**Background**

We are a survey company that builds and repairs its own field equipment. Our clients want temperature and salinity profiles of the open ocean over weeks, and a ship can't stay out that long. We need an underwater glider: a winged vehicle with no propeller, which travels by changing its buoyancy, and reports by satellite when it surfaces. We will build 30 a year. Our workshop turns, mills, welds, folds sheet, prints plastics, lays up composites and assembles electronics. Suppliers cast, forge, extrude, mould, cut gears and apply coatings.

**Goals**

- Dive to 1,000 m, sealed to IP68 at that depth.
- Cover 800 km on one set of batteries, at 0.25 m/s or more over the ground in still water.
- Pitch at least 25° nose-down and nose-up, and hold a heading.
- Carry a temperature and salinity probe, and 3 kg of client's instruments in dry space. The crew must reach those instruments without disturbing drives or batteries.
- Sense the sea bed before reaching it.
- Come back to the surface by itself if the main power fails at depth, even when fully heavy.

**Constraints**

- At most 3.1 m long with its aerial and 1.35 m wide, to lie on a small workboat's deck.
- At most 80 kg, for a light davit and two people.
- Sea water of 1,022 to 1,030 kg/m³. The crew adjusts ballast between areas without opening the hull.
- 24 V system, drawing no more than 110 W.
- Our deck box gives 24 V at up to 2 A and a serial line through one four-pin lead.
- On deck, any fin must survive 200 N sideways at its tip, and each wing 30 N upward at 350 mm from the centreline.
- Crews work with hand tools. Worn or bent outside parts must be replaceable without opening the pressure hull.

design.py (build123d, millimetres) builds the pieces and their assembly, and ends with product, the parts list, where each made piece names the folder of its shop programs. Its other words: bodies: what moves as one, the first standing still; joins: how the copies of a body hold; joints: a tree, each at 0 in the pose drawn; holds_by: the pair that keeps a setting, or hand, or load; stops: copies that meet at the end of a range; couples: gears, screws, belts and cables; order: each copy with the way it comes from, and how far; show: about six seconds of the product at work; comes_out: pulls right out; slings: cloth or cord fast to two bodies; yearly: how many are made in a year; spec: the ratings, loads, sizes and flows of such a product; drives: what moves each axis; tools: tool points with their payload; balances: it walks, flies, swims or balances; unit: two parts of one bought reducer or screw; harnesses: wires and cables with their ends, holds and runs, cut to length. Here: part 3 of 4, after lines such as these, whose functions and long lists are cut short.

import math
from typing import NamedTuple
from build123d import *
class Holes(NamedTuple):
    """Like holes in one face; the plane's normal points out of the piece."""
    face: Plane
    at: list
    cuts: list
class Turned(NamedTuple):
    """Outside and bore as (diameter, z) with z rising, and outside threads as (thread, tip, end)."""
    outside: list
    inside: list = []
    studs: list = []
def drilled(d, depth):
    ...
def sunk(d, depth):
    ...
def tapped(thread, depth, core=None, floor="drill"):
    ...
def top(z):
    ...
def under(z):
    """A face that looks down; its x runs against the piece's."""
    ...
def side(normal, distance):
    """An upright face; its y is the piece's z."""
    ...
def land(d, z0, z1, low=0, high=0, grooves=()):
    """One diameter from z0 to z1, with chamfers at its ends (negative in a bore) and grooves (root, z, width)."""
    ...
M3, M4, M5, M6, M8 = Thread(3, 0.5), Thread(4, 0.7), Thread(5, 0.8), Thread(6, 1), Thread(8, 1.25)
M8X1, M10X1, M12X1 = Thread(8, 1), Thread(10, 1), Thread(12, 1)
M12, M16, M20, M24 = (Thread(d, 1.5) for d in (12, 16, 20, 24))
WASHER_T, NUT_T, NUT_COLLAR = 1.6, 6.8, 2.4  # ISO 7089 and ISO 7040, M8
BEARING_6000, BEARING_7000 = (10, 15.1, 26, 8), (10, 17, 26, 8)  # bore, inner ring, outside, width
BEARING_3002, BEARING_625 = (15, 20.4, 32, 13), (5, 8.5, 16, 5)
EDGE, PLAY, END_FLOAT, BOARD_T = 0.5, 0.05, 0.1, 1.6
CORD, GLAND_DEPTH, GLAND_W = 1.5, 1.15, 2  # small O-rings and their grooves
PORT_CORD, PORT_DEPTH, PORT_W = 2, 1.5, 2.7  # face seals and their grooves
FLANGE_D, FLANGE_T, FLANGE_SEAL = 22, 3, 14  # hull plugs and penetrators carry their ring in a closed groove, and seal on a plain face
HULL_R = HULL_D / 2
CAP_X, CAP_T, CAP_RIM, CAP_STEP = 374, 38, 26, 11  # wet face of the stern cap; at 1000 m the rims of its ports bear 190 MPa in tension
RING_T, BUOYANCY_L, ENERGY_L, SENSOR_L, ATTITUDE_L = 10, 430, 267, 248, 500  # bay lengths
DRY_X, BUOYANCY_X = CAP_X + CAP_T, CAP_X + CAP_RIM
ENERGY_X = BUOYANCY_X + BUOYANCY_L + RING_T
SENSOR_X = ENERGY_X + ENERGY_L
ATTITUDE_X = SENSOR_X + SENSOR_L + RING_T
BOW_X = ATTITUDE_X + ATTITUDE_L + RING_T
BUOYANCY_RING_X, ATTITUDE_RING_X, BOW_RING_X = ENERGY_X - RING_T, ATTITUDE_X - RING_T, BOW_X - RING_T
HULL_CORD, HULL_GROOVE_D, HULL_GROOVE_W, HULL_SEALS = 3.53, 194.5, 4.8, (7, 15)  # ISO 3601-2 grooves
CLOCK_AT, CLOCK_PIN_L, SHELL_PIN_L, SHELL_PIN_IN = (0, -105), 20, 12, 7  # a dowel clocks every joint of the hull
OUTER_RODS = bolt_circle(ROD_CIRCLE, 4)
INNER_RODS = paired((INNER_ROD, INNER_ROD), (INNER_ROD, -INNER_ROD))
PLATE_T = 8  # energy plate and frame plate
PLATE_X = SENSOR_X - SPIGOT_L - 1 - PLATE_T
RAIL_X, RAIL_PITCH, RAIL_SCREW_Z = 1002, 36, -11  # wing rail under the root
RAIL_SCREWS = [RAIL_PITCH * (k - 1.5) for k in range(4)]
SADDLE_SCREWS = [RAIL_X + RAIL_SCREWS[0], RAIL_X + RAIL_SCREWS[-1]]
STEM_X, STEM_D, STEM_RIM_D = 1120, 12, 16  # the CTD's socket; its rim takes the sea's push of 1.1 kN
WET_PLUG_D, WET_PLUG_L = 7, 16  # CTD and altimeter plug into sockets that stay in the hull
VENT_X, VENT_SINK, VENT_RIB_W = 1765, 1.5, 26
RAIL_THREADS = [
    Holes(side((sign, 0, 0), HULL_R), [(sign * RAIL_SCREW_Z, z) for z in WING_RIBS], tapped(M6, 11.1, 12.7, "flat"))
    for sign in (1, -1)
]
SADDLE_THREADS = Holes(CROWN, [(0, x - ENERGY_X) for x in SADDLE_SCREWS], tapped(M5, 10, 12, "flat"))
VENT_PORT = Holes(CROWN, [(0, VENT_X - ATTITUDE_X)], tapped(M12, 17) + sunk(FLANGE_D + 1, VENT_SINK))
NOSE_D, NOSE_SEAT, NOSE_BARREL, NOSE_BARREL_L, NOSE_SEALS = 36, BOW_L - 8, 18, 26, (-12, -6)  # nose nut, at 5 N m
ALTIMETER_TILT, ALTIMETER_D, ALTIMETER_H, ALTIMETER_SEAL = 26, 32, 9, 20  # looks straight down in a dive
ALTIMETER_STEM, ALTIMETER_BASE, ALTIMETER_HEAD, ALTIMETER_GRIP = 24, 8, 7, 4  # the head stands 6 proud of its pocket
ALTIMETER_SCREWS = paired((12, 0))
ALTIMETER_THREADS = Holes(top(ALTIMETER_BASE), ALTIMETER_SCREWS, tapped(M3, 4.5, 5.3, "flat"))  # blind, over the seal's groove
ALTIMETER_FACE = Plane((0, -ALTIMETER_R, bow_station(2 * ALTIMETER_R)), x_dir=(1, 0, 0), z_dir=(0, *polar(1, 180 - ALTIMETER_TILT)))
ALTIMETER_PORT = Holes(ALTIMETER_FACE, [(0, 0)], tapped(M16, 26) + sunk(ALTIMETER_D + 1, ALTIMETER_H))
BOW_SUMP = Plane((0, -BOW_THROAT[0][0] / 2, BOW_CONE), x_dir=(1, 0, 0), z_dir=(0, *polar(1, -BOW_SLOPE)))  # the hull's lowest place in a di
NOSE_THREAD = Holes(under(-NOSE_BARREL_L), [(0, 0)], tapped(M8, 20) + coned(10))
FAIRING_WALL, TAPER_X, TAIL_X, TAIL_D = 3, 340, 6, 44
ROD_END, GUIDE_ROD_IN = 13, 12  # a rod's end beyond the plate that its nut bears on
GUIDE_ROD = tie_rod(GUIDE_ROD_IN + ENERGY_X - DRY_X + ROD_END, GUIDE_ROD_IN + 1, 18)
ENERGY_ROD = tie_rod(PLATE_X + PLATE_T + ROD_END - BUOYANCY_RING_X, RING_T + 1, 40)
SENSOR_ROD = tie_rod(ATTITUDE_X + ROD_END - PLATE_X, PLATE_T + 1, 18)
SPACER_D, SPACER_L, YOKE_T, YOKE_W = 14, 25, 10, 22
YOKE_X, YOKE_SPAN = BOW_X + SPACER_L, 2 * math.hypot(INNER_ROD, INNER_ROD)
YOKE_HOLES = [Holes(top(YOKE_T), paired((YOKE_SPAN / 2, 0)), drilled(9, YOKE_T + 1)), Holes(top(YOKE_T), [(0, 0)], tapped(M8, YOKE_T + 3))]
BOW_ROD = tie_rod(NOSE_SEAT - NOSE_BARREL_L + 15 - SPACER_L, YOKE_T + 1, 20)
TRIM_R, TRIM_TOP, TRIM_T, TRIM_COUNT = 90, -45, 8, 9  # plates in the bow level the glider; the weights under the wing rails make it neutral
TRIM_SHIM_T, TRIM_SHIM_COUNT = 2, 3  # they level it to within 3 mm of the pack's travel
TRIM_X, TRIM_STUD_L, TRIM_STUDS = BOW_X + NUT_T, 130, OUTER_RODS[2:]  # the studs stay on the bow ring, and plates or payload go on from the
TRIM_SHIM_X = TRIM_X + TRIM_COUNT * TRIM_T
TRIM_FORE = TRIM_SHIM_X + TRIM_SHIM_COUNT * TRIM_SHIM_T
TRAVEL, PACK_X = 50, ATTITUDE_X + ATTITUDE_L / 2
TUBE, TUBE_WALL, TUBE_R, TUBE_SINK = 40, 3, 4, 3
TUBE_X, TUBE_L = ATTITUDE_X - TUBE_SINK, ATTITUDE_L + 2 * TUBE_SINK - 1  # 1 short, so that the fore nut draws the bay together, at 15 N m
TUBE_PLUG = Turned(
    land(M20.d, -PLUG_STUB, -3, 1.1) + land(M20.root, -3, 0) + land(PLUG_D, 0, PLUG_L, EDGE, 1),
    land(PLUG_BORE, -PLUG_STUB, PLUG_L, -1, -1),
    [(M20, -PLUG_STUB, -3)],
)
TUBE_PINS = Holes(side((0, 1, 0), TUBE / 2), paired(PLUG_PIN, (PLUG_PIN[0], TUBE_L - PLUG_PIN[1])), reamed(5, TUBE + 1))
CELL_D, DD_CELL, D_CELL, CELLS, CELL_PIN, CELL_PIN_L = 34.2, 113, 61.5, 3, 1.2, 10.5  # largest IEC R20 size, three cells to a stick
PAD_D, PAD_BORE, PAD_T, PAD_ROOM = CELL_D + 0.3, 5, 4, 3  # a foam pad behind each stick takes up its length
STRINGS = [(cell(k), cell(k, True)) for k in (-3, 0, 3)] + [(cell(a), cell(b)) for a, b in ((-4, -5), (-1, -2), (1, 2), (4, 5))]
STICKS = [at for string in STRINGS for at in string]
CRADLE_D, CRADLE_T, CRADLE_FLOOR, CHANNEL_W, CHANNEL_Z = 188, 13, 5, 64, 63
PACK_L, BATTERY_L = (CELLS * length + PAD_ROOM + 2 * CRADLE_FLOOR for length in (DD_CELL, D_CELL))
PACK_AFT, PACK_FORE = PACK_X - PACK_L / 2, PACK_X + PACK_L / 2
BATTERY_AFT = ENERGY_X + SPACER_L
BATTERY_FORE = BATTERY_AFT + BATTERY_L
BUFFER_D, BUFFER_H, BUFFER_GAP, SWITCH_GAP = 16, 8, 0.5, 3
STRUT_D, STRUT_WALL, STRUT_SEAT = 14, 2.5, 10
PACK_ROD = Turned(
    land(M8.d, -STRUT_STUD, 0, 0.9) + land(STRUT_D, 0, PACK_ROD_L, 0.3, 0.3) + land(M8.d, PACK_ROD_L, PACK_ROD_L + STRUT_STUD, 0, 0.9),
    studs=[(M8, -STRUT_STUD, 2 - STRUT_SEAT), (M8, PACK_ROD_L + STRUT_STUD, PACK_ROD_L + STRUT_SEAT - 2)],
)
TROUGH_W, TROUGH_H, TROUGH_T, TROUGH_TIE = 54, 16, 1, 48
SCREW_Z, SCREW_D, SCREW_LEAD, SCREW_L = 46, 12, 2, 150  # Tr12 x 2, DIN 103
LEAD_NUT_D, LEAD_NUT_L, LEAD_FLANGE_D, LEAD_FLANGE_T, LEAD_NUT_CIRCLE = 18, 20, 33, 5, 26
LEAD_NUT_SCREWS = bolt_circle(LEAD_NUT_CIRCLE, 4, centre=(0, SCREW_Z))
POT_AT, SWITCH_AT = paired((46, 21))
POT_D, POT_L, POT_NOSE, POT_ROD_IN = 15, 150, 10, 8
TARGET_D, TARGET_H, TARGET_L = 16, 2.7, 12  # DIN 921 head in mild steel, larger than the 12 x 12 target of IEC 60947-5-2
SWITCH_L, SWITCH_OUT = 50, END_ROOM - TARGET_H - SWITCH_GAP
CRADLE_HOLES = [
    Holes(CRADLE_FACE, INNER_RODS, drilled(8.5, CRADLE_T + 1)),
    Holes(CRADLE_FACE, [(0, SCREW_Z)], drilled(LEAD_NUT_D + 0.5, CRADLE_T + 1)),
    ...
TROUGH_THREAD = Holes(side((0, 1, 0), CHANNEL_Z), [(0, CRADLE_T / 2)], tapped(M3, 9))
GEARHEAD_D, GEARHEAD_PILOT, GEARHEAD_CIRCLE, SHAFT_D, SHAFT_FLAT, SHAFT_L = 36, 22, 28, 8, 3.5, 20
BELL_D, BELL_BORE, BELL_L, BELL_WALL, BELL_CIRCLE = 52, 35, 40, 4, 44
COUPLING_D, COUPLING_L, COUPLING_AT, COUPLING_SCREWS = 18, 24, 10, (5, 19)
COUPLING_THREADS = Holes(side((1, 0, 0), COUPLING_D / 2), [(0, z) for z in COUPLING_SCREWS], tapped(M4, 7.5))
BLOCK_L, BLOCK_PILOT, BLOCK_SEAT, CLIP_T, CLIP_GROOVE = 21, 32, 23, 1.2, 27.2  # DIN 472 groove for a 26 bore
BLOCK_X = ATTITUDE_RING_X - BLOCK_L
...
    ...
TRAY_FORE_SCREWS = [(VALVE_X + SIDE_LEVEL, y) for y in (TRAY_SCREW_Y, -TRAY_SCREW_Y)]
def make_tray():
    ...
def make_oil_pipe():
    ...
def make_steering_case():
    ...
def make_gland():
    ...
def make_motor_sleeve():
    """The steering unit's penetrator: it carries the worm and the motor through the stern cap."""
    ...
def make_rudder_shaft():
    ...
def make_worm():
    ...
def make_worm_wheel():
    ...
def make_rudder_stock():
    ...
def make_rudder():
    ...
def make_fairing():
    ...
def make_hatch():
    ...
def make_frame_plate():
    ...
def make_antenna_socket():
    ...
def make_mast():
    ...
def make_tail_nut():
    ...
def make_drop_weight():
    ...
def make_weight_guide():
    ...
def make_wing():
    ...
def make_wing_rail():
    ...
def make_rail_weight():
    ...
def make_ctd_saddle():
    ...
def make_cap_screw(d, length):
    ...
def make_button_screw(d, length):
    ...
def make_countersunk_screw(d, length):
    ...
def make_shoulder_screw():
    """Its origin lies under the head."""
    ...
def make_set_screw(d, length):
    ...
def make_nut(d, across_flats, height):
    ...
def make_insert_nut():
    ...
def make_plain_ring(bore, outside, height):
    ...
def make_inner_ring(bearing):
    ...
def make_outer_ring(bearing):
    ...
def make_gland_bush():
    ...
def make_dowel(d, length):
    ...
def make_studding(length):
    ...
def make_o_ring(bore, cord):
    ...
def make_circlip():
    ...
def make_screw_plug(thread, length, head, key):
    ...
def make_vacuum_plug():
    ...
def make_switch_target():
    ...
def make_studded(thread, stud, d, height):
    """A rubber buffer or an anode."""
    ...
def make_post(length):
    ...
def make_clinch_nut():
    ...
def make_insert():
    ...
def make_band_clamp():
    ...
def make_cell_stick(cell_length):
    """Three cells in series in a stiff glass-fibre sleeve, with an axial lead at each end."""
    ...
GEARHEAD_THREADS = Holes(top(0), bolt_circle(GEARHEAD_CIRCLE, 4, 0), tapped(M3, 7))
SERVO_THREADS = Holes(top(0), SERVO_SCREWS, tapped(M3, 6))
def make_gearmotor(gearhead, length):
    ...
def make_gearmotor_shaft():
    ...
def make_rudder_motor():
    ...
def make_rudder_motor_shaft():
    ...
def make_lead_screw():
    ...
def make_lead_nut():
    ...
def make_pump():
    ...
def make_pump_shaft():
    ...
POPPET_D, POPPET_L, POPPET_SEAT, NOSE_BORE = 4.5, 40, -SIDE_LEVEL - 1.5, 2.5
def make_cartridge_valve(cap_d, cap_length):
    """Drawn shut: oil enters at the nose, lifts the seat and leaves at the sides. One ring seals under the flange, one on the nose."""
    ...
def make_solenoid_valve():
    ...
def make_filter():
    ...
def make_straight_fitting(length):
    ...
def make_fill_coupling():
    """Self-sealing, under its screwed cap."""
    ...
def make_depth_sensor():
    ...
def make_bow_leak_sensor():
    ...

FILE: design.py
def make_potentiometer():
    with BuildPart() as pot:
        revolve(stack(-POT_L, (POT_D, POT_L), (M12X1.d, POT_NOSE)), Axis.Z)
        Hole(M4.d / 2 + PLAY, POT_L - 8)
    return pot.part


def make_potentiometer_rod(reach):
    return turned(Turned(land(M4.d, -POT_L / 2, reach + POT_ROD_IN, 0, 0.4)))


def make_limit_switch():
    with BuildPart() as switch:  # with its lock nut
        revolve(stack(RING_T + SWITCH_OUT - SWITCH_L, (M12X1.d, SWITCH_L)), Axis.Z)
        extrude(hexagon(17), -4)
    return switch.part


def make_boxed_unit(size):
    with BuildPart() as unit:
        Box(*size, align=ON)
        fillet(unit.edges().filter_by(Axis.Z), 3)
        with BuildSketch():
            RectangleRounded(size[0] + 2 * FOOT_L, 14, 3)
        extrude(amount=FOOT_T)
        with Locations(*feet(size)):
            Hole(1.7)
    return unit.part


def make_modem():
    with BuildPart() as modem:
        add(make_boxed_unit(MODEM))
        with Locations(side((0, 1, 0), MODEM[1] / 2)), Locations((0, MODEM[2] / 2)):
            Cylinder(3.1, 6, align=ON)  # SMA socket
    return modem.part


def make_penetrator(boot_d):
    with BuildPart() as penetrator:
        revolve(stack(-CAP_T, (10, CAP_T - 16), (M12.d, 16), (FLANGE_D, FLANGE_T), (boot_d, PENETRATOR_L - FLANGE_T)), Axis.Z)
        extrude(hexagon(17, FLANGE_T), 5)
        face_groove(FLANGE_SEAL)
        chamfer(penetrator.edges().sort_by(Axis.Z)[-1], 1.5)
    return penetrator.part


def make_release():
    with BuildPart() as release:
        revolve(stack(-6, (10, 6), (M12.d, GUIDE_ROOF)), Axis.Z)
        extrude(hexagon(17, GUIDE_ROOF), 7)
        with Locations((0, 0, -6)):
            Hole(0.5, 5)
    return release.part


LINK_THREAD = Holes(under(-LINK_L), [(0, 0)], tapped(M5, 9.5, 10))


def make_burn_link():
    with BuildPart() as link:
        with Locations((0, 0, -LINK_L)):
            Box(*BURN_BLOCK, align=ON)
            Cylinder(0.5, LINK_L - 1, align=ON)
        drill(LINK_THREAD)
    return link.part


def make_altimeter_socket():
    outside = land(M16.d, -ALTIMETER_STEM, 0, 1) + land(ALTIMETER_D, 0, ALTIMETER_BASE)
    with BuildPart() as socket:
        revolve(half_section(Turned(outside, land(WET_PLUG_D, ALTIMETER_BASE - WET_PLUG_L - 1, ALTIMETER_BASE, 0, -EDGE))), Axis.Z)
        drill(ALTIMETER_THREADS)
        face_groove(ALTIMETER_SEAL)
    return socket.part


def make_altimeter():
    with BuildPart() as altimeter:
        revolve(half_section(Turned(land(WET_PLUG_D - PLAY, -WET_PLUG_L, 0, 1) + land(ALTIMETER_D, 0, ALTIMETER_HEAD, 0, EDGE))), Axis.Z)
        drill(Holes(top(ALTIMETER_HEAD), ALTIMETER_SCREWS, drilled(3.4, ALTIMETER_HEAD + 1) + sunk(5.8, ALTIMETER_HEAD - ALTIMETER_GRIP)))
    return altimeter.part


def make_frame_float():
    with BuildPart() as block:
        with BuildSketch():
            RectangleRounded(*FRAME_FLOAT[:2], 5)
        extrude(amount=FRAME_FLOAT[2])
    return block.part


def make_antenna():
    with BuildPart() as antenna:
        outside = land(MAST_D - 2 * MAST_WALL - 0.2, -AERIAL_IN, 0, EDGE) + [(MAST_D, 0)] + land(AERIAL_D, 25, AERIAL_L)
        revolve(half_section(Turned(outside)), Axis.Z)
        fillet(antenna.edges().sort_by(Axis.Z)[-1], 10)
    return antenna.part


def make_ctd():
    with BuildPart() as ctd:
        with BuildSketch(top(SADDLE_TOP)), Locations(((CTD_GUARD + CTD_FORE) / 2, 0)):
            RectangleRounded(CTD_FORE - CTD_GUARD, CTD_W, 5)
        extrude(amount=CTD_H)
        fillet(ctd.edges().group_by(Axis.Z)[-1], 3)
        with BuildSketch(Plane.XZ), Locations((CTD_WINDOW_X, CTD_AXIS + 3)):  # windows of the cell's guard
            RectangleRounded(CTD_WINDOW_L, 18, 4)
        extrude(amount=CTD_W, both=True, mode=Mode.SUBTRACT)
        with Locations(side((1, 0, 0), CTD_FORE)), Locations((0, CTD_AXIS)):
            Hole(CTD_CELL_D / 2)
        with Locations(top(SADDLE_TOP + CTD_H)), Locations(*CTD_SCREWS):
            CounterBoreHole(1.7, 2.9, 7)
        with Locations((STEM_X, 0)):
            add(turned(Turned(land(WET_PLUG_D - PLAY, STEM_TOP - WET_PLUG_L, SADDLE_TOP, 1))))
    return ctd.part


def make_ctd_socket():
    """Its rim is milled to the hull's curve, and rests on the skin."""
    with BuildPart() as socket:
        revolve(half_section(Turned(land(STEM_RIM_D, HULL_R - 1, STEM_TOP))), Axis.Z)
        with BuildSketch(Plane.YZ):
            Circle(HULL_R)
        extrude(amount=STEM_RIM_D, both=True, mode=Mode.SUBTRACT)
        revolve(half_section(CTD_STEM), Axis.Z)
        Box(STEM_FLATS, 2 * STEM_RIM_D, 2 * SADDLE_TOP, mode=Mode.INTERSECT)
        drill(CTD_PORT)
    return socket.part


def make_ctd_cell():
    """The bright conductivity cell and, behind the guard, its pump."""
    pump = land(CTD_H, CTD_AFT + 3, CTD_GUARD, 4, 1, [(CTD_H - 1.5, CTD_AFT + 18, 1.5)])
    end = CTD_FORE - 2
    return turned(Turned(pump + land(CTD_CELL_D, CTD_GUARD, end), land(5, CTD_AFT + 3, end)))


# ---------------------------------------------------------------- places


def way(x, y=0, z=0):
    return [y, -x, z]


def point(x, y=0, z=0):
    return way(x, y, z + HULL_R)


FORE, AFT, PORT, STARBOARD, UP, DOWN = way(1), way(-1), way(0, 1), way(0, -1), way(0, 0, 1), way(0, 0, -1)


def heading(along, across):
    """Places a piece with its own Z along and its own X across."""

    def place(x, y=0, z=0, spin=0):
        return Location(Plane(tuple(point(x, y, z)), x_dir=tuple(across), z_dir=tuple(along))) * Rot(Z=spin)

    return place


fore, aft, up, down = heading(FORE, PORT), heading(AFT, STARBOARD), heading(UP, FORE), heading(DOWN, FORE)
port, starboard = heading(PORT, AFT), heading(STARBOARD, AFT)


def string_places(cradle, length):
    """A battery's sticks, pads and links, from the cradle at its board's end; the two sticks of a string lie head to tail."""
    sticks, pads, links = [], [], []
    for a, b in STRINGS:
        sticks += [cradle * Pos(*a, CRADLE_FLOOR), cradle * Pos(*b, length - CRADLE_FLOOR - PAD_ROOM) * Rot(X=180)]
        pads += [cradle * Pos(*at, length - CRADLE_FLOOR - PAD_T) for at in (a, b)]
        angle = math.degrees(math.atan2(b[1] - a[1], b[0] - a[0]))
        links.append(cradle * Pos((a[0] + b[0]) / 2, (a[1] + b[1]) / 2, length) * Rot(Z=angle))
    return sticks, pads, links


def mouths(galleries):
    return [fore(VALVE_X) * Location(gallery.face) * Pos(*gallery.at[0]) for gallery in galleries]


RINGS = [fore(BUOYANCY_RING_X), fore(ATTITUDE_RING_X), aft(BOW_X)]
SPIGOTS = [fore(BUOYANCY_X), aft(SENSOR_X)] + [ring * end for ring in RINGS for end in (Rot(X=180), Pos(Z=RING_T))]
STEERING, WORM_AXIS = up(RUDDER_X), fore(RUDDER_X, *WORM_AT)
PUMP_DRIVE, PITCH_DRIVE = DRIVES = [fore(PUMP_MOTOR_X, 0, PUMP_Z), fore(PITCH_MOTOR_X, 0, SCREW_Z)]
BLOCK = fore(BLOCK_X, 0, SCREW_Z)
INNER_BLADDER, OUTER_BLADDER = BLADDERS = [fore(VALVE_FORE), aft(CAP_X, 0, OIL_Z)]
PACK_STICKS, PACK_PADS, PACK_LINKS = string_places(fore(PACK_AFT), PACK_L)
BATTERY_STICKS, BATTERY_PADS, BATTERY_LINKS = string_places(aft(BATTERY_FORE), BATTERY_L)
ALTIMETER = fore(BOW_X) * Location(ALTIMETER_FACE) * Pos(Z=-ALTIMETER_H)
BOW_PROBE = fore(BOW_X) * Location(BOW_SUMP) * Pos(0, -LEAK_D / 2 - 1, LEAK_BED)
VENT = up(VENT_X, 0, HULL_R - VENT_SINK)
PENETRATORS = [aft(CAP_X, *at) for at in CAP_PORTS]
VALVES = [aft(VALVE_X, *at) for at in CARTRIDGES]
RAILS = [up(RAIL_X), up(RAIL_X, spin=180)]
RAIL_WEIGHT_PLACES, RAIL_ANODE_PLACES = ([rail * Pos(*at, -WING_T / 2 - RAIL_H) * Rot(X=180) for rail in RAILS for at in holes.at] for holes in RAIL_LOW_HOLES)
HATCH_SCREWS = [fore(0) * Location(seat) * Pos(Z=-0.1) for seat in HATCH_SEATS]
WEIGHT_PLACE = up(WEIGHT_X, 0, WEIGHT_TOP)
NUT_SEATS = {  # each takes an M8 washer and nut
    "guide rods": [fore(ENERGY_X, *at) for at in OUTER_RODS],
    "fixed battery": [fore(BATTERY_FORE + BOARD_T, *at) for at in INNER_RODS],
    "energy rods": [fore(PLATE_X + PLATE_T, *at) for at in INNER_RODS],
    "sensor rods": [fore(ATTITUDE_X, *at) for at in OUTER_RODS],
    "pack, aft": [aft(PACK_AFT - BOARD_T, *at) for at in INNER_RODS],
    "pack, fore": [fore(PACK_FORE, *at) for at in INNER_RODS],
}
SEATS = [(use, place) for use, places in NUT_SEATS.items() for place in places]


def each(piece, places):
    return [place * piece for place in places]


if __name__ == "__main__":
    assembly = Compound(children=[
        fore(CAP_X) * make_stern_cap(),  # Stern cap-1
        fore(BUOYANCY_X) * make_buoyancy_shell(),  # Buoyancy shell-1
        fore(ENERGY_X) * make_energy_shell(),  # Energy shell-1
        fore(SENSOR_X) * make_sensor_shell(),  # Sensor shell-1
        fore(ATTITUDE_X) * make_attitude_shell(),  # Attitude shell-1
        fore(BOW_X) * make_bow_shell(),  # Bow shell-1
        *each(make_connecting_ring(), RINGS),  # Connecting ring
        *each(make_dowel(3, CLOCK_PIN_L), [ring * Pos(*CLOCK_AT, (RING_T - CLOCK_PIN_L) / 2) for ring in RINGS]),  # Ring dowel
        *each(make_dowel(3, SHELL_PIN_L), [spigot * Pos(*CLOCK_AT, -SHELL_PIN_IN) for spigot in SPIGOTS[:2]]),  # Shell dowel
        *each(make_o_ring(HULL_GROOVE_D, HULL_CORD), [spigot * Pos(Z=z) for spigot in SPIGOTS for z in HULL_SEALS]),  # Hull seal
        *each(make_guide_rod(), [fore(DRY_X - GUIDE_ROD_IN, *at) for at in OUTER_RODS]),  # Guide rod
        *each(make_energy_rod(), [fore(BUOYANCY_RING_X, *at) for at in INNER_RODS]),  # Energy rod
        *each(make_spacer(), [fore(ENERGY_X, *at) for at in INNER_RODS] + [fore(BOW_X, *at) for at in INNER_RODS[1:3]]),  # Spacer
        fore(PLATE_X) * make_energy_plate(),  # Energy plate-1
        *each(make_sensor_rod(), [fore(PLATE_X, *at) for at in OUTER_RODS]),  # Sensor rod
        *each(make_plain_ring(8.4, 16, WASHER_T), [place for _, place in SEATS]),  # Washer
        *each(make_insert_nut(), [place * Pos(Z=WASHER_T) for _, place in SEATS]),  # Nut
        fore(YOKE_X, spin=-45) * make_bow_yoke(),  # Bow yoke-1
        *each(make_cap_screw(8, 45), [fore(YOKE_X + YOKE_T, *at) for at in INNER_RODS[1:3]]),  # Yoke screw
        fore(YOKE_X) * make_bow_rod(),  # Bow rod-1
        fore(BOW_X + NOSE_SEAT) * make_nose_nut(),  # Nose nut-1
        *each(make_o_ring(NOSE_BARREL - 2 * GLAND_DEPTH, CORD), [fore(BOW_X + NOSE_SEAT + z) for z in NOSE_SEALS]),  # Nose seal
        *each(make_trim_weight(), [fore(TRIM_X + k * TRIM_T) for k in range(TRIM_COUNT)]),  # Trim weight
        *each(make_trim_shim(), [fore(TRIM_SHIM_X + k * TRIM_SHIM_T) for k in range(TRIM_SHIM_COUNT)]),  # Trim shim
        *each(make_studding(TRIM_STUD_L), [aft(BOW_RING_X - ROD_END + 2, *at) for at in TRIM_STUDS]),  # Trim stud
        *each(make_nut(M8.d, 13, NUT_T), [fore(BOW_X, *at) for at in TRIM_STUDS]),  # Stud nut
        *each(make_insert_nut(), [place(x, *at) for place, x in ((aft, BOW_RING_X), (fore, TRIM_FORE)) for at in TRIM_STUDS]),  # Trim nut
        VENT * make_vacuum_plug(),  # Vacuum plug-1
        *each(make_o_ring(FLANGE_SEAL, PORT_CORD), [at * Pos(Z=PORT_DEPTH / 2) for at in (*PENETRATORS, VENT)]),  # Port seal

        fore(TUBE_X) * make_square_tube(),  # Square tube-1
        *each(make_tube_plug(), [fore(TUBE_X), aft(TUBE_X + TUBE_L)]),  # Tube plug
        *each(make_dowel(5, TUBE), [up(TUBE_X + x, y, -TUBE / 2) for y, x in TUBE_PINS.at]),  # Tube pin
        *each(make_nut(M20.d, 30, 10), [aft(ATTITUDE_RING_X), fore(BOW_X)]),  # Lock nut
        *each(make_cell_cradle(), [fore(PACK_AFT), aft(PACK_FORE), fore(BATTERY_AFT), aft(BATTERY_FORE)]),  # Cell cradle
        *each(make_cell_stick(DD_CELL), PACK_STICKS),  # Pack cells
        *each(make_cell_stick(D_CELL), BATTERY_STICKS),  # Fixed cells
        *each(make_cell_pad(), PACK_PADS + BATTERY_PADS),  # Cell pad
        *each(make_cell_link(), PACK_LINKS + BATTERY_LINKS),  # Cell link
        *each(make_fuse_board(), [aft(PACK_AFT), fore(BATTERY_FORE)]),  # Fuse board
        *each(make_pack_rod(), [fore(PACK_AFT + STRUT_SEAT, *at) for at in INNER_RODS]),  # Pack rod
        *each(make_battery_tube(), [fore(BATTERY_AFT + STRUT_SEAT, *at) for at in INNER_RODS]),  # Battery tube
        up(PACK_X, 0, CHANNEL_Z) * make_lead_trough(),  # Lead trough-1
        *each(make_button_screw(3, 8), [up(PACK_X + x, y, CHANNEL_Z + TROUGH_T) for x, y in TROUGH_SCREWS]),  # Trough screw
        *each(make_switch_target(), [aft(PACK_AFT, *SWITCH_AT), fore(PACK_FORE, *POT_AT)]),  # Switch target
        *each(make_limit_switch(), [ring * Pos(*SWITCH_AT) for ring in RINGS[1:]]),  # Limit switch
        *each(make_studded(M8, RING_T, BUFFER_D, BUFFER_H), [place(x, *at) for place, x in ((fore, ATTITUDE_X), (aft, BOW_RING_X)) for at in INNER_RODS[::3]]),  # Buffer
        fore(ATTITUDE_RING_X, *POT_AT) * make_potentiometer(),  # Pitch sensor-1
        fore(ATTITUDE_RING_X, *POT_AT) * make_potentiometer_rod(PACK_AFT - ATTITUDE_RING_X),  # Pitch sensor rod-1
        fore(PACK_AFT, 0, SCREW_Z) * make_lead_nut(),  # Lead nut-1
        *each(make_cap_screw(3, 16), [aft(PACK_AFT - LEAD_FLANGE_T, *at) for at in LEAD_NUT_SCREWS]),  # Lead nut screw
        BLOCK * make_lead_screw(),  # Lead screw-1
        BLOCK * make_bearing_block(),  # Bearing block-1
        *each(make_inner_ring(BEARING_7000), [BLOCK * Pos(Z=PAIR_AT + k * BEARING_7000[3]) for k in range(2)]),  # Screw bearing inner
        *each(make_outer_ring(BEARING_7000), [BLOCK * Pos(Z=PAIR_AT + k * BEARING_7000[3]) for k in range(2)]),  # Screw bearing outer
        BLOCK * Pos(Z=PAIR_AT - CLIP_T) * make_circlip(),  # Circlip-1
        BLOCK * Pos(Z=PAIR_AT) * Rot(X=180) * make_nut(M10X1.d, 16, 5),  # Bearing nut-1
        PITCH_DRIVE * make_gearmotor(PITCH_GEARHEAD_L, PITCH_MOTOR_L),  # Pitch motor-1
        PITCH_DRIVE * make_gearmotor_shaft(),  # Pitch motor shaft-1
        *each(make_motor_bell(), DRIVES),  # Motor bell
        *each(make_cap_screw(3, 10), [drive * Pos(*at, BELL_WALL) for drive in DRIVES for at in GEARHEAD_THREADS.at]),  # Gearhead screw
        *each(make_coupling(), [drive * Pos(Z=COUPLING_AT) for drive in DRIVES]),  # Coupling
        *each(make_set_screw(4, 5), [drive * Pos(SHAFT_FLAT + 5, 0, COUPLING_AT + z) * Rot(Y=90) for drive in DRIVES for z in COUPLING_SCREWS]),  # Coupling screw
        *each(make_cap_screw(4, 70), [PITCH_DRIVE * Pos(*at) * Rot(X=180) for at in BLOCK_HOLES.at]),  # Block screw

        *each(make_stern_rod(), [fore(DRY_X, *at) for at in STERN_RODS]),  # Stern rod
        fore(VALVE_X) * make_valve_plate(),  # Valve plate-1
        *each(make_cap_screw(6, 50), [fore(VALVE_FORE, *at) for at in STERN_RODS]),  # Valve plate screw
        PUMP_DRIVE * make_gearmotor(PUMP_GEARHEAD_L, PUMP_MOTOR_L),  # Pump motor-1
        PUMP_DRIVE * make_gearmotor_shaft(),  # Pump motor shaft-1
        fore(PUMP_X, 0, PUMP_Z) * make_pump(),  # Pump-1
        fore(PUMP_X, 0, PUMP_Z) * make_pump_shaft(),  # Pump shaft-1
        *each(make_cap_screw(4, 80), [aft(PUMP_MOTOR_X, *at) for at in PUMP_SCREWS]),  # Pump screw
        *each(make_o_ring(6, CORD), [fore(VALVE_X + GLAND_DEPTH / 2, 0, PUMP_Z + z) for z in (PUMP_PORTS, -PUMP_PORTS)]),  # Pump seal
        VALVES[0] * make_cartridge_valve(12, 24),  # Relief valve-1
        VALVES[1] * make_cartridge_valve(10, 10),  # Check valve-1
        VALVES[2] * make_solenoid_valve(),  # Solenoid valve-1
        aft(VALVE_X - POPPET_SEAT, *SOLENOID_AT) * make_dowel(POPPET_D, POPPET_L),  # Valve poppet-1
        *each(make_o_ring(M12.d, PORT_CORD), [at * Pos(Z=-PORT_DEPTH / 2) for at in (*VALVES, *BLADDERS)]),  # Oil port seal
        *each(make_o_ring(VALVE_NOSE - 2 * GLAND_DEPTH, CORD), [valve * Pos(Z=-VALVE_SEAL) for valve in VALVES]),  # Valve nose seal
        *each(make_screw_plug(M8X1, 7, 12, 4), mouths(PLUGGED_GALLERIES)),  # Gallery plug
        *each(make_fill_coupling(), mouths(FILL_GALLERIES)),  # Fill coupling
        fore(VALVE_FORE - FILTER_AT) * make_filter(),  # Filter-1
        fore(DRY_X, 0, OIL_Z) * make_straight_fitting(FITTING_L),  # Straight fitting-1
        aft(VALVE_X, *SEA_PORT) * make_straight_fitting(LONG_FITTING_L),  # Long fitting-1
        up(PIPE_X, 0, OIL_Z) * Rot(X=PIPE_ROLL) * make_oil_pipe(),  # Oil pipe-1
        *each(make_bladder_base(), BLADDERS),  # Bladder base
        *each(make_o_ring(SEAT_SEAL_D, PORT_CORD), [place * Pos(Z=BASE_T - PORT_DEPTH + PORT_CORD / 2) for place in BLADDERS]),  # Seat seal
        *each(make_bladder(), [place * Pos(Z=BASE_T) for place in BLADDERS]),  # Bladder
        *each(make_band_clamp(), [place * Pos(Z=z) * Rot(Z=-90) for place in BLADDERS for z in BAND_PLACES]),  # Band clamp
        INNER_BLADDER * Pos(Z=FOLLOWER_AT) * make_inner_follower(),  # Inner follower-1
        OUTER_BLADDER * Pos(Z=FOLLOWER_AT) * make_outer_follower(),  # Outer follower-1
        fore(VALVE_X, *OIL_POT_AT) * make_potentiometer(),  # Oil sensor-1
        fore(VALVE_X, *OIL_POT_AT) * make_potentiometer_rod(VALVE_T + FOLLOWER_AT),  # Oil sensor rod-1
        *each(make_nut(M4.d, 7, 3.2), [aft(PACK_AFT, *POT_AT), aft(VALVE_FORE + FOLLOWER_AT + CUFF_GAP, *OIL_POT_AT)]),  # Sensor nut

        up(DRY_X, 0, VALVE_TOP) * make_tray(),  # Tray-1
        *each(make_cap_screw(4, 10), [up(*at, TRAY_TOP) for at in TRAY_FORE_SCREWS] + [fore(DRY_X + TRAY_T, *at) for at in CAP_DRY_HOLES[-1].at]),  # Tray screw
        *each(make_plain_ring(M3.d, 4.2, STANDOFF_L), [up(*at, VALVE_TOP) for at in MAIN_POSTS]),  # Standoff
        up(MAIN_BOARD_X, 0, VALVE_TOP + STANDOFF_L) * make_main_board(),  # Main board-1
        *each(make_post(FORE_POST_L), [aft(ATTITUDE_RING_X, *at) for at in FORE_POSTS] + [fore(ATTITUDE_X, *TIE_POST)]),  # Board post
        aft(FORE_BOARD_X, 0, FORE_BOARD_Z) * make_fore_board(),  # Fore board-1
        *each(make_cap_screw(3, 6), [up(*at, VALVE_TOP + STANDOFF_L + BOARD_T) for at in MAIN_POSTS] + [aft(FORE_BOARD_X - BOARD_T, *at) for at in FORE_POSTS]),  # Board screw
        down(*MODEM_AT, VALVE_TOP) * make_modem(),  # Modem-1
        down(*RESERVE_AT, VALVE_TOP) * make_boxed_unit(RESERVE),  # Emergency battery-1
        up(*RESISTOR_AT, TRAY_TOP) * make_boxed_unit(RESISTOR),  # Brake resistor-1
        *each(make_clinch_nut(), [up(*at, TRAY_TOP) for at in BOX_SCREWS] + [down(*at, VALVE_TOP) for at in RESISTOR_SCREWS]),  # Clinch nut
        *each(make_cap_screw(3, 6), [down(*at, VALVE_TOP - FOOT_T) for at in BOX_SCREWS] + [up(*at, TRAY_TOP + FOOT_T) for at in RESISTOR_SCREWS]),  # Box screw
        *each(make_post(COMPASS_POST_L), [fore(PLATE_X + PLATE_T, y, COMPASS_Z) for y, _ in feet(COMPASS)]),  # Compass post
        fore(COMPASS_X, 0, COMPASS_Z) * make_boxed_unit(COMPASS),  # Compass-1
        *each(make_cap_screw(3, 8), [fore(COMPASS_X + FOOT_T, y, COMPASS_Z) for y, _ in feet(COMPASS)]),  # Compass screw
        fore(DRY_X, 0, LEAK_Z) * make_dowel(LEAK_D, LEAK_H),  # Leak sensor-1
        BOW_PROBE * make_bow_leak_sensor(),  # Bow leak sensor-1
        fore(DRY_X, *DEPTH_AT) * make_depth_sensor(),  # Depth sensor-1
        ALTIMETER * make_altimeter_socket(),  # Altimeter socket-1
        ALTIMETER * Pos(Z=ALTIMETER_BASE) * make_altimeter(),  # Altimeter-1
        *each(make_cap_screw(3, 8), [ALTIMETER * Pos(*at, ALTIMETER_BASE + ALTIMETER_GRIP) for at in ALTIMETER_SCREWS]),  # Altimeter screw
        ALTIMETER * Pos(Z=PORT_DEPTH / 2) * make_o_ring(ALTIMETER_SEAL, PORT_CORD),  # Altimeter seal-1
        up(STEM_X) * make_ctd_socket(),  # CTD socket-1
        up(0) * make_ctd_saddle(),  # CTD saddle-1
        *each(make_countersunk_screw(5, 16), [up(x, 0, SADDLE_TOP - 0.1) for x in SADDLE_SCREWS]),  # Saddle screw
        up(0) * make_ctd(),  # CTD-1
        fore(0, 0, CTD_AXIS) * make_ctd_cell(),  # CTD cell-1
        *each(make_cap_screw(3, 30), [up(*at, SADDLE_TOP + CTD_H - 7) for at in CTD_SCREWS]),  # CTD screw
        *each(make_o_ring(STEM_D - 2 * GLAND_DEPTH, CORD), [up(STEM_X, 0, z) for z in STEM_SEALS]),  # CTD seal

        STEERING * make_steering_case(),  # Steering case-1
        *each(make_cap_screw(5, 20), [aft(CAP_X - EAR_T, *at) for at in CASE_SCREWS]),  # Case screw
        fore(CAP_X - WIRE_GROOVE_DEPTH / 2, 0, WIRE_Z) * make_o_ring(WIRE_SEAL_D, WIRE_CORD),  # Case seal-1
        STEERING * Pos(Z=HALL_Z) * make_dowel(HALL_D - 0.1, HALL_H),  # Angle sensor-1
        STEERING * make_rudder_shaft(),  # Rudder shaft-1
        STEERING * Pos(Z=FOOT_Z) * make_dowel(6, 2.5),  # Magnet-1
        STEERING * Pos(Z=FOOT_Z) * make_inner_ring(BEARING_3002),  # Foot bearing inner-1
        STEERING * Pos(Z=FOOT_Z) * make_outer_ring(BEARING_3002),  # Foot bearing outer-1
        STEERING * Pos(Z=GLAND_Z) * make_gland_bush(),  # Gland bush-1
        STEERING * make_worm_wheel(),  # Worm wheel-1
        starboard(RUDDER_X, WHEEL_HUB / 2, WHEEL_PIN_Z) * make_dowel(3, WHEEL_PIN_L),  # Wheel pin-1
        STEERING * make_gland(),  # Gland-1
        *each(make_dowel(3, STOP_PIN_L), [down(RUDDER_X + x, y, GLAND_Z + STOP_PIN_IN) for x, y in STOP_PINS]),  # Stop pin
        STEERING * Pos(Z=GLAND_SEAL) * make_o_ring(CASE_BORE - 2 * GLAND_DEPTH, CORD),  # Gland seal-1

        *each(make_o_ring(RUDDER_SHAFT_D - 0.3, CORD), [STEERING * Pos(Z=z) for z in SHAFT_SEALS]),  # Shaft seal
        *each(make_cap_screw(3, 10), [STEERING * Pos(*at, GLAND_FLANGE) for at in GLAND_SCREWS]),  # Gland screw
        WORM_AXIS * make_worm(),  # Worm-1
        WORM_AXIS * Pos(Z=CASE_FORE - WORM_DEPTH) * make_plain_ring(*SHIM),  # Worm shim-1
        WORM_AXIS * Pos(Z=WORM_TAIL) * make_inner_ring(BEARING_625),  # Worm bearing inner-1
        WORM_AXIS * Pos(Z=WORM_TAIL) * make_outer_ring(BEARING_625),  # Worm bearing outer-1
        WORM_AXIS * Pos(Z=WORM_BEARING) * make_inner_ring(BEARING_6000),  # Thrust bearing inner-1
        WORM_AXIS * Pos(Z=WORM_BEARING) * make_outer_ring(BEARING_6000),  # Thrust bearing outer-1
        up(RUDDER_X + WORM_SCREW, WORM_Y, WORM_Z + 4.5) * make_set_screw(3, 3),  # Worm screw-1
        WORM_AXIS * make_motor_sleeve(),  # Motor sleeve-1
        *each(make_o_ring(SLEEVE_D - 2 * GLAND_DEPTH, CORD), [WORM_AXIS * Pos(Z=z) for z in SLEEVE_SEALS]),  # Sleeve seal
        *each(make_o_ring(NECK_D - 2 * GLAND_DEPTH, CORD), [WORM_AXIS * Pos(Z=z) for z in NECK_SEALS]),  # Neck seal
        down(RUDDER_X + SLEEVE_SCREW, WORM_Y, CASE_BOTTOM) * make_set_screw(4, 12),  # Sleeve screw-1
        WORM_AXIS * Pos(Z=SLEEVE_FORE) * Rot(Y=180) * make_rudder_motor(),  # Rudder motor-1
        WORM_AXIS * Pos(Z=SLEEVE_FORE) * Rot(Y=180) * make_rudder_motor_shaft(),  # Rudder motor shaft-1
        *each(make_cap_screw(3, 8), [WORM_AXIS * Pos(*at, SLEEVE_FORE - SLEEVE_WALL) * Rot(X=180) for at in SERVO_SCREWS]),  # Rudder motor screw
        STEERING * make_rudder_stock(),  # Rudder stock-1
        port(RUDDER_X, STOCK_D / 2 - 1, STOCK_SCREW_Z) * make_cap_screw(4, 16),  # Stock screw-1
        STEERING * make_rudder(),  # Rudder-1
        port(RUDDER_X, -TANG_PIN_L / 2, TANG_PIN_Z) * make_dowel(3, TANG_PIN_L),  # Rudder pin-1

        PENETRATORS[0] * make_penetrator(13),  # Coaxial socket-1
        PENETRATORS[1] * make_penetrator(18),  # Power switch-1
        PENETRATORS[2] * make_penetrator(12),  # Release socket-1
        PENETRATORS[3] * make_penetrator(14),  # Service socket-1
        aft(CAP_X, *ANODE_AT) * make_studded(M6, 10, 18, 30),  # Anode-1
        *each(make_frame_rod(), [aft(CAP_X, *at) for at in FRAME_RODS]),  # Frame rod
        fore(FRAME_X) * make_frame_plate(),  # Frame plate-1
        *each(make_cap_screw(6, 20), [aft(FRAME_X, *at) for at in FRAME_RODS]),  # Frame screw
        aft(FRAME_X) * make_antenna_socket(),  # Antenna socket-1
        *each(make_dowel(3, SOCKET_DOWEL_L), [fore(FRAME_X + SOCKET_SINK - SHELL_PIN_IN, *at) for at in SOCKET_PINS]),  # Socket dowel
        fore(FRAME_X + PLATE_T - 0.1) * make_countersunk_screw(8, 20),  # Socket screw-1
        fore(FLOAT_X) * make_plain_ring(FLOAT_BORE, *LARGE_FLOAT),  # Large float-1
        aft(FLOAT_X) * make_plain_ring(FLOAT_BORE, *SMALL_FLOAT),  # Small float-1
        fore(FRAME_X + PLATE_T, 0, FRAME_FLOAT_Z) * make_frame_float(),  # Frame float-1
        fore(MAST_END) * make_mast(),  # Mast-1
        aft(MAST_END) * make_antenna(),  # Antenna-1
        WEIGHT_PLACE * make_weight_guide(),  # Weight guide-1
        *each(make_countersunk_screw(5, 20), [fore(FRAME_X + PLATE_T - 0.1, *at) for at in GUIDE_SCREWS]),  # Guide screw
        *each(make_dowel(*KEY_PIN), [WEIGHT_PLACE * Pos(*at, GUIDE_ROOF - KEY_PIN[1]) for at in KEY_PINS]),  # Guide pin
        WEIGHT_PLACE * make_release(),  # Release-1
        WEIGHT_PLACE * make_burn_link(),  # Burn link-1
        WEIGHT_PLACE * make_drop_weight(),  # Drop weight-1
        WEIGHT_PLACE * Pos(Z=-LINK_L - SHOULDER_L) * make_plain_ring(SPRING_D - 2 * SPRING_WIRE, SPRING_D, SPRING_L),  # Weight spring-1
        down(WEIGHT_X, 0, WEIGHT_TOP - LINK_L - SHOULDER_L) * make_shoulder_screw(),  # Weight screw-1
        fore(0) * make_fairing(),  # Fairing-1
        *each(make_insert(), [place * Pos(Z=-FAIRING_WALL) for place in HATCH_SCREWS]),  # Hatch insert
        fore(0) * make_hatch(),  # Hatch-1
        *each(make_countersunk_screw(3, 8), HATCH_SCREWS),  # Hatch screw
        up(CAP_X + CAP_STEP / 2, 0, 0.5 - HULL_R) * make_dowel(3, 12),  # Fairing dowel-1
        aft(TAIL_X) * make_tail_nut(),  # Tail nut-1
        port(TAIL_X - TAIL_LOCK_AT, TAIL_NUT_FLATS / 2) * make_set_screw(4, 6),  # Tail nut screw-1

        *each(make_wing_rail(), RAILS),  # Wing rail
        *each(make_cap_screw(6, 25), [rail * Pos(x, RAIL_OUT - RAIL_SINK, RAIL_SCREW_Z) * Rot(X=-90) for rail in RAILS for x in RAIL_SCREWS]),  # Rail screw
        *each(make_dowel(3, WING_PIN_L), [up(RAIL_X + WING_PIN[0], sign * WING_PIN[1], -WING_T / 2 - SHELL_PIN_IN) for sign in (1, -1)]),  # Wing dowel
        *each(make_rail_weight(), [place * Pos(Z=k * RAIL_WEIGHT[2]) for k in range(RAIL_STACK) for place in RAIL_WEIGHT_PLACES]),  # Rail weight
        *each(make_button_screw(5, 20), [place * Pos(Z=RAIL_STACK * RAIL_WEIGHT[2]) for place in RAIL_WEIGHT_PLACES]),  # Rail weight screw
        *each(make_studded(M6, 10, 20, 12), RAIL_ANODE_PLACES),  # Rail anode
        *each(make_wing(), [up(0), down(0)]),  # Wing
        *each(make_button_screw(5, 16), [rail * Pos(*at, WING_T / 2) for rail in RAILS for at in WING_SCREWS]),  # Wing screw
    ])


# ---------------------------------------------------------------- the product

ALUMINIUM, SHEET, STAINLESS, TITANIUM, ACETAL = "aluminium 6061-T6", "aluminium 5052-H32", "stainless steel 316", "titanium grade 2", "acetal (POM)"
YELLOW, PALE, ANODISED = "#f4e81e paint", "#e4edf5 paint", "dark grey anodised aluminium"


def threads(*features):
    """The threads of turned outlines, of hole patterns and of (thread, tip, end) along Z."""
    found = []
    for feature in features:
        if isinstance(feature, Holes):
            for at in feature.at:
                for cut in (cut for cut in feature.cuts if cut.kind == "tap"):
                    ends = [[round(v, 3) for v in feature.face.from_local_coords((*at, -depth))] for depth in (0, cut.depth)]
                    found.append({"male": False, "d": cut.d, "pitch": cut.pitch, "from": ends[0], "to": ends[1]})
        else:
            for thread, tip, end in feature.studs if isinstance(feature, Turned) else [feature]:
                found.append({"male": True, "d": thread.d, "pitch": thread.pitch, "from": [0, 0, tip], "to": [0, 0, end]})
    return {"threads": found} if found else {}


def made(name, material, finish, *features):
    return {name: {"folder": name.lower().replace(" ", "_"), "material": material, "finish": finish, **threads(*features)}}


def bought(name, what, finish, grams, *features, **more):
    return {name: {"bought": what, "finish": finish, "grams": grams, **threads(*features), **more}}


def stainless(name, standard):
    return {name: {"bought": standard, "material": STAINLESS, "finish": "stainless steel"}}


def o_ring(name, bore, cord=CORD):
    return {name: {"bought": f"ORING {bore:g}x{cord:g}", "material": "rubber NBR"}}


def bearing(name, what):
    return {f"{name} {ring}": {"bought": what, "material": "stainless steel 420", "finish": "stainless steel"} for ring in ("inner", "outer")}


def copies(name, first, last=None):
    """Copies first to last; with one number, the first so many."""
    return [f"{name}-{k}" for k in (range(first, last + 1) if last else range(1, first + 1))]


def put(names, source=None, travel=None, **more):
    return {"put": [names] if isinstance(names, str) else names, **({"from": source, "travel": travel} if source else {}), **more}


def wrapped(clamp):
    """A band clamp is laid round its cuff once that has passed the bead, hooked shut and crimped."""
    return {"put": [clamp], "in_place": "opened"}


def group(name, *steps):
    return {"group": name, "steps": list(steps)}


def seated(name, use):
    return [f"{name}-{k + 1}" for k, seat in enumerate(SEATS) if seat[0].startswith(use)]


def nuts(use, way, travel=25):
    return [put(seated("Washer", use), way, travel), put(seated("Nut", use), way, travel)]


def sealed_ring(k):
    first, back = 4 * k + 1, FORE if k == 3 else AFT
    return [
        put(f"Connecting ring-{k}"),
        put(f"Ring dowel-{k}", FORE, 50),
        put(copies("Hull seal", first, first + 1), back, 25),
        put(copies("Hull seal", first + 2, first + 3), [-v for v in back], 25),
    ]


def coupled_motor(name, k):
    return group(
        name.lower(),
        put([f"{name}-1", f"{name} shaft-1"]),
        put(f"Motor bell-{k}", FORE, 40),
        put(copies("Gearhead screw", 4 * k - 3, 4 * k), FORE, 60),
        put(f"Coupling-{k}", FORE, 45),
        put(f"Coupling screw-{2 * k - 1}", PORT, 30),
    )


def ringed(names, source, *rings):
    """A plug, penetrator or valve takes its O-rings over its tip, and is screwed in."""
    name = names[0].rpartition("-")[0].lower()
    return [group(name, put(names), *[put(ring, [-v for v in source], 40) for ring in rings]), put(f"@{name}", source, 45)]


def soldered(cells, board, first_link):
    return [[f"{cells}-{k + 1}", to, "solder"] for k in range(len(STICKS)) for to in (board, f"Cell link-{first_link + k // 2}")]


PITCH_MOTOR = "DC motor 24 V 20 W 6100 rpm with encoder and 51:1 planetary gearhead, 36 mm"
PUMP_MOTOR = "DC motor 24 V 90 W 6300 rpm with 6:1 planetary gearhead, 36 mm"
RUDDER_MOTOR = "DC motor 24 V 6 W 5000 rpm with 29:1 planetary gearhead, 25 mm"
LEAD_SCREW = "lead screw Tr12x2 with machined end and flanged bronze nut"
PUMP = "reversible gear pump 0.19 ml/rev 200 bar"
SOLENOID = "solenoid poppet valve 2/2 normally closed, 1.1 mm seat, 24 V 8 W, 200 bar, M12x1 cartridge, stainless"
PITCH_POT, OIL_POT = (f"linear potentiometer 5k, 125 mm stroke, {rod} rod" for rod in ("short", "long"))
RELEASE = "burn-wire release M12x1.5 with replaceable flat insulated link, 1 A"
CTD = "pumped CTD probe 1000 m, 24 V 0.3 W, RS-232, with sealed plug and 4-pin hull socket"
ECHO_SOUNDER = "echo-sounding altimeter 200 kHz, 1000 m, 24 V 1 W, with sealed plug and 4-pin hull socket M16x1.5"
RING_FLOAT = "rigid syntactic trim float {} x {} for a 24 mm rod, 0.4 g/cm3, 1500 m"
ALTIMETER_WAY = way(math.sin(math.radians(ALTIMETER_TILT)), 0, -math.cos(math.radians(ALTIMETER_TILT)))
HATCH_SCREW_WAYS = [list(Plane(place).z_dir) for place in HATCH_SCREWS]

PIECES = {
    **made("Stern cap", ALUMINIUM, YELLOW, *CAP_WET_HOLES, *CAP_DRY_HOLES),
    **made("Buoyancy shell", ALUMINIUM, YELLOW),
    **made("Energy shell", ALUMINIUM, YELLOW, *RAIL_THREADS, SADDLE_THREADS),
    **made("Sensor shell", ALUMINIUM, YELLOW),
    **made("Attitude shell", ALUMINIUM, YELLOW, VENT_PORT),
    **made("Bow shell", ALUMINIUM, YELLOW, ALTIMETER_PORT),
    **made("Connecting ring", ALUMINIUM, YELLOW, *RING_HOLES),
    **made("Nose nut", ALUMINIUM, YELLOW, NOSE_THREAD),
    **made("Energy plate", ALUMINIUM, "aluminium", *PLATE_HOLES),
    **made("Guide rod", TITANIUM, "titanium", GUIDE_ROD),
    **made("Energy rod", TITANIUM, "titanium", ENERGY_ROD),
    **made("Sensor rod", TITANIUM, "titanium", SENSOR_ROD),
    **made("Bow rod", TITANIUM, "titanium", BOW_ROD),
    **made("Stern rod", ALUMINIUM, "aluminium", STERN_ROD, STERN_ROD_THREAD),
    **made("Frame rod", ALUMINIUM, ANODISED, FRAME_ROD, FRAME_ROD_THREAD),
    **made("Spacer", ALUMINIUM, "aluminium"),
    **made("Bow yoke", ALUMINIUM, "aluminium", *YOKE_HOLES),
    **made("Trim weight", "mild steel S235", "zinc steel"),
    **made("Trim shim", "mild steel S235", "zinc steel"),
    **made("Square tube", ALUMINIUM, ANODISED),
    **made("Tube plug", ALUMINIUM, "aluminium", TUBE_PLUG),
    **made("Cell cradle", ACETAL, "white plastic", *CRADLE_HOLES, TROUGH_THREAD),
    **made("Pack rod", ALUMINIUM, "aluminium", PACK_ROD),
    **made("Battery tube", ALUMINIUM, "aluminium"),
    **made("Cell pad", "foam", "black foam"),
    **made("Cell link", "copper", "copper"),
    **made("Lead trough", SHEET, "aluminium"),
    **made("Motor bell", ALUMINIUM, "aluminium"),
    **made("Coupling", "stainless steel 303", "stainless steel", COUPLING_THREADS),
    **made("Bearing block", ALUMINIUM, "aluminium"),
    **made("Fuse board", "FR4", "green"),
    **made("Main board", "FR4", "green"),
    **made("Fore board", "FR4", "green"),
    **made("Valve plate", ALUMINIUM, "aluminium", *VALVE_AFT_HOLES, *VALVE_FORE_HOLES, *VALVE_EDGE_HOLES),
    **made("Bladder", "rubber NBR", "black rubber"),
    **made("Bladder base", ALUMINIUM, ANODISED, BLADDER_BASE),
    **made("Inner follower", ACETAL, "white plastic", *INNER_EARS),
    **made("Outer follower", ACETAL, "white plastic"),
    **made("Oil pipe", STAINLESS, "stainless steel"),
    **made("Tray", SHEET, "aluminium"),
    **made("Steering case", ALUMINIUM, ANODISED, *CASE_TOP_HOLES, SLEEVE_THREAD),
    **made("Gland", ALUMINIUM, ANODISED),
    **made("Motor sleeve", ALUMINIUM, ANODISED),
    **made("Rudder shaft", STAINLESS, "stainless steel", SHAFT_THREAD),
    **made("Worm", "stainless steel 303", "stainless steel", WORM_THREAD),
    **made("Worm wheel", "phosphor bronze", "bronze"),
    **made("Rudder stock", STAINLESS, "stainless steel"),
    **made("Rudder", "PA12", "#0c0c12 paint"),
    **made("Fairing", "PA12", YELLOW),
    **made("Hatch", "PA12", YELLOW),
    **made("Frame plate", ALUMINIUM, ANODISED),
    **made("Antenna socket", ALUMINIUM, ANODISED, SOCKET, SOCKET_THREAD),
    **made("Tail nut", ALUMINIUM, PALE, TAIL_NUT_THREAD, TAIL_LOCK),
    **made("Drop weight", STAINLESS, "stainless steel"),
    **made("Weight guide", ACETAL, "black plastic", RELEASE_THREAD, GUIDE_THREADS),
    **made("Wing", "phenolic laminate", PALE),
    **made("Wing rail", ALUMINIUM, PALE, RAIL_TOP_HOLES, *RAIL_LOW_HOLES),
    **made("Rail weight", STAINLESS, "stainless steel"),
    **made("CTD saddle", ACETAL, "black plastic", *SADDLE_HOLES),
    **made("Mast", "pultruded GRP", "#e4edf5 plastic"),
    **bought("Pack cells", "stick of 3 lithium primary DD cells, 11.7 V 30 Ah, fused, axial leads", "blue plastic", 650),
    **bought("Fixed cells", "stick of 3 lithium primary D cells, 11.7 V 15 Ah, fused, axial leads", "blue plastic", 345),
    **bought("Pitch motor", PITCH_MOTOR, "steel", 440, GEARHEAD_THREADS),
    **bought("Pitch motor shaft", PITCH_MOTOR, "steel", 15),
    **bought("Pump motor", PUMP_MOTOR, "black paint", 500, GEARHEAD_THREADS),
    **bought("Pump motor shaft", PUMP_MOTOR, "steel", 15),
    **bought("Rudder motor", RUDDER_MOTOR, "steel", 95, SERVO_THREADS),
    **bought("Rudder motor shaft", RUDDER_MOTOR, "steel", 2),
    **bought("Lead screw", LEAD_SCREW, "stainless steel", 145, (M10X1, -1, PAIR_AT + 1)),
    **bought("Lead nut", LEAD_SCREW, "bronze", 55),
    **bought("Pump", PUMP, "steel", 280),
    **bought("Pump shaft", PUMP, "steel", 15),
    **bought("Solenoid valve", SOLENOID, "black paint", 130, (M12X1, -VALVE_STUD, -PORT_DEPTH)),
    **bought("Valve poppet", SOLENOID, "stainless steel", 5),
    **bought("Check valve", "check valve 200 bar, M12x1 cartridge, stainless", "stainless steel", 28, (M12X1, -VALVE_STUD, -PORT_DEPTH)),
    **bought("Relief valve", "relief valve set to 125 bar, M12x1 cartridge, stainless", "stainless steel", 38, (M12X1, -VALVE_STUD, -PORT_DEPTH)),
    **bought("Filter", "filter insert 10.2 x 4.9, 40 micron", "stainless steel", 1),
    **bought("Gallery plug", "screw plug M8x1 with captive NBR seal", "steel", 5, (M8X1, -7, 0)),
    **bought("Straight fitting", "cutting-ring fitting 6 L, M10x1, 315 bar, with captive NBR seal", "stainless steel", 25, (M10X1, -FITTING_STUD, 0)),
    **bought("Long fitting", "cutting-ring fitting 6 L with long body, M10x1, 315 bar, with captive NBR seal", "stainless steel", 62, (M10X1, -FITTING_STUD, 0)),
    **bought("Fill coupling", "self-sealing fill and bleed coupling M8x1, 400 bar, with cap and captive NBR seal", "steel", 30, (M8X1, -7, 0)),
    **bought("Band clamp", "stepless ear clamp 97 x 7, with an interlock that opens", "stainless steel", 14, flexible=True),
    **bought("Pitch sensor", PITCH_POT, "black paint", 55, (M12X1, POT_NOSE, 0)),
    **bought("Pitch sensor rod", PITCH_POT, "stainless steel", 15, (M4, PACK_AFT - ATTITUDE_RING_X + POT_ROD_IN, PACK_AFT - ATTITUDE_RING_X - 7)),
    **bought("Oil sensor", OIL_POT, "black paint", 55, (M12X1, POT_NOSE, 0)),
    **bought("Oil sensor rod", OIL_POT, "stainless steel", 22, (M4, VALVE_T + FOLLOWER_AT + POT_ROD_IN, VALVE_T + FOLLOWER_AT - 7)),
    **bought("Limit switch", "inductive proximity switch M12x1, 24 V, NPN, flush, 4 mm range, with M12 connector", "steel", 22, (M12X1, RING_T + SWITCH_OUT, 0)),
    **bought("Buffer", "rubber buffer 16 x 8 with M8 stud", "black rubber", 8, (M8, -RING_T, 0)),
    **bought("Angle sensor", "potted Hall angle sensor 20 x 5, absolute, 3.3 V", "black plastic", 4),
    **bought("Leak sensor", "leak sensor, two electrodes, 14 x 4", "red plastic", 1),
    **bought("Bow leak sensor", "leak sensor, two electrodes, 14 x 4, with JST PH socket", "red plastic", 1),
    **bought("Depth sensor", "pressure transducer 160 bar, 3.3 V, titanium, M10x1 with captive NBR seal", "titanium", 20, (M10X1, -FITTING_STUD, 0)),
    **bought("Brake resistor", "thick-film power resistor 22 ohm, chassis type SOT-227", "black plastic", 25),
    **bought("Modem", "satellite modem with GPS receiver, 5 V 2 W", "aluminium", 45),
    **bought("Emergency battery", "lithium primary battery 4 x AA, 14.4 V 2 Ah, fused, boxed", "blue plastic", 90),
    **bought("Compass", "tilt-compensated compass and attitude sensor, 5 V", "black plastic", 15),
    **bought("Altimeter", ECHO_SOUNDER, "black plastic", 32),
    **bought("Altimeter socket", ECHO_SOUNDER, "black anodised aluminium", 28, (M16, -ALTIMETER_STEM, 0), ALTIMETER_THREADS),
    **bought("CTD", CTD, "black plastic", 214),
    **bought("CTD socket", CTD, "stainless steel", 16),
    **bought("CTD cell", CTD, "white plastic", 150),
    **bought("Large float", RING_FLOAT.format(*LARGE_FLOAT), "orange plastic", 144),
    **bought("Small float", RING_FLOAT.format(*SMALL_FLOAT), "orange plastic", 49),
    **bought("Frame float", "rigid syntactic trim block {} x {} x {}, 0.4 g/cm3, 1500 m".format(*FRAME_FLOAT), "orange plastic", 137),
    **bought("Antenna", "potted satellite and GPS antenna 22 x 160, 1000 m", "white plastic", 100),
    **bought("Coaxial socket", "coaxial bulkhead socket M12x1.5, 200 bar", "stainless steel", 40, (M12, -16, 0)),
    **bought("Power switch", "two-pole rotary bulkhead switch M12x1.5, 200 bar, 24 V 1 A", "red anodised aluminium", 25, (M12, -16, 0)),
    **bought("Release socket", "2-pin bulkhead socket M12x1.5, 200 bar", "stainless steel", 35, (M12, -16, 0)),
    **bought("Service socket", "4-pin bulkhead socket M12x1.5, 200 bar, with blanking cap", "stainless steel", 40, (M12, -16, 0)),
    **bought("Release", RELEASE, "black plastic", 12, (M12, 0, GUIDE_ROOF)),
    **bought("Burn link", RELEASE, "stainless steel", 6, LINK_THREAD),
    **bought("Vacuum plug", "vacuum plug M12x1.5, 200 bar, venting at 0.3 bar inside", "black anodised aluminium", 6, (M12, -12, 0)),
    **bought("Anode", "zinc anode 18 x 30 with M6 stud", "zinc", 55, (M6, -10, 0)),
    **bought("Rail anode", "zinc anode 20 x 12 with M6 stud", "zinc", 29, (M6, -10, 0)),
    **bought("Worm shim", "outer-ring shim 12 x 15.8 x 1, from a set in steps of 0.05", "stainless steel", 0.7, material="stainless steel 304"),
    **bought("Switch target", f"DIN 921 large pan head screw M5x{TARGET_L}", "zinc steel", 6, (M5, -TARGET_L, 0), material="mild steel S235"),
    **bought("Circlip", "DIN 472 retaining clip 26 x 1.2", "blackened steel", 2, material="spring steel", flexible=True),
    "Magnet": {"bought": "MAGNET 6x2.5"},
    "Standoff": {"bought": f"STANDOFF M3x{STANDOFF_L}"},
    "Clinch nut": {"bought": "CLINCH M3"},
    **bought("Board post", "hexagon spacer M3 x 10, male and female", "brass", 2, (M3, -6, 0), Holes(top(FORE_POST_L), [(0, 0)], tapped(M3, 7))),
    **bought("Compass post", "hexagon spacer M3 x 80, male and female", "brass", 17, (M3, -6, 0), Holes(top(COMPASS_POST_L), [(0, 0)], tapped(M3, 7))),
    **bearing("Screw bearing", "angular contact ball bearing 7000, 10 x 26 x 8"),
    **bearing("Thrust bearing", "BEARING 6000"),
    **bearing("Foot bearing", "double-row angular contact ball bearing 3002, 15 x 32 x 13, C0 5.4 kN"),
    **bought("Gland bush", "flanged plain bush ISO 3547, PTFE-lined bronze, 15 x 17 x 9", "bronze", 5, material="phosphor bronze"),
    **bearing("Worm bearing", "BEARING 625"),
    **o_ring("Hull seal", 190.1, HULL_CORD),  # ISO 3601-1 size 264; rings are drawn stretched into their grooves
    **o_ring("Port seal", FLANGE_SEAL, PORT_CORD),
    **o_ring("Oil port seal", M12.d, PORT_CORD),
    **o_ring("Seat seal", 11.5, PORT_CORD),
    **o_ring("Valve nose seal", 5.5),
    **o_ring("Altimeter seal", ALTIMETER_SEAL, PORT_CORD),
    **o_ring("Nose seal", 15),
    **o_ring("CTD seal", 9.5),
    **o_ring("Gland seal", 33),
    **o_ring("Sleeve seal", 31),
    **o_ring("Neck seal", 29),
    **o_ring("Shaft seal", 14.5),
    **o_ring("Case seal", WIRE_SEAL_D, WIRE_CORD),
    **o_ring("Pump seal", 6),
    **stainless("Washer", "ISO7089 M8"),
    **stainless("Nut", "ISO7040 M8"),
    **stainless("Trim nut", "ISO7040 M8"),
    **stainless("Sensor nut", "ISO4032 M4"),
    **stainless("Lock nut", "ISO4035 M20x1.5"),
    **stainless("Bearing nut", "ISO4035 M10x1"),
    **stainless("Stud nut", "ISO4032 M8"),
    **stainless("Trim stud", f"ROD M8x{TRIM_STUD_L}"),
    **stainless("Ring dowel", f"ISO2338 3x{CLOCK_PIN_L}"),
    **stainless("Shell dowel", f"ISO2338 3x{SHELL_PIN_L}"),
    **stainless("Socket dowel", f"ISO2338 3x{SOCKET_DOWEL_L}"),
    **stainless("Wing dowel", f"ISO2338 3x{WING_PIN_L}"),
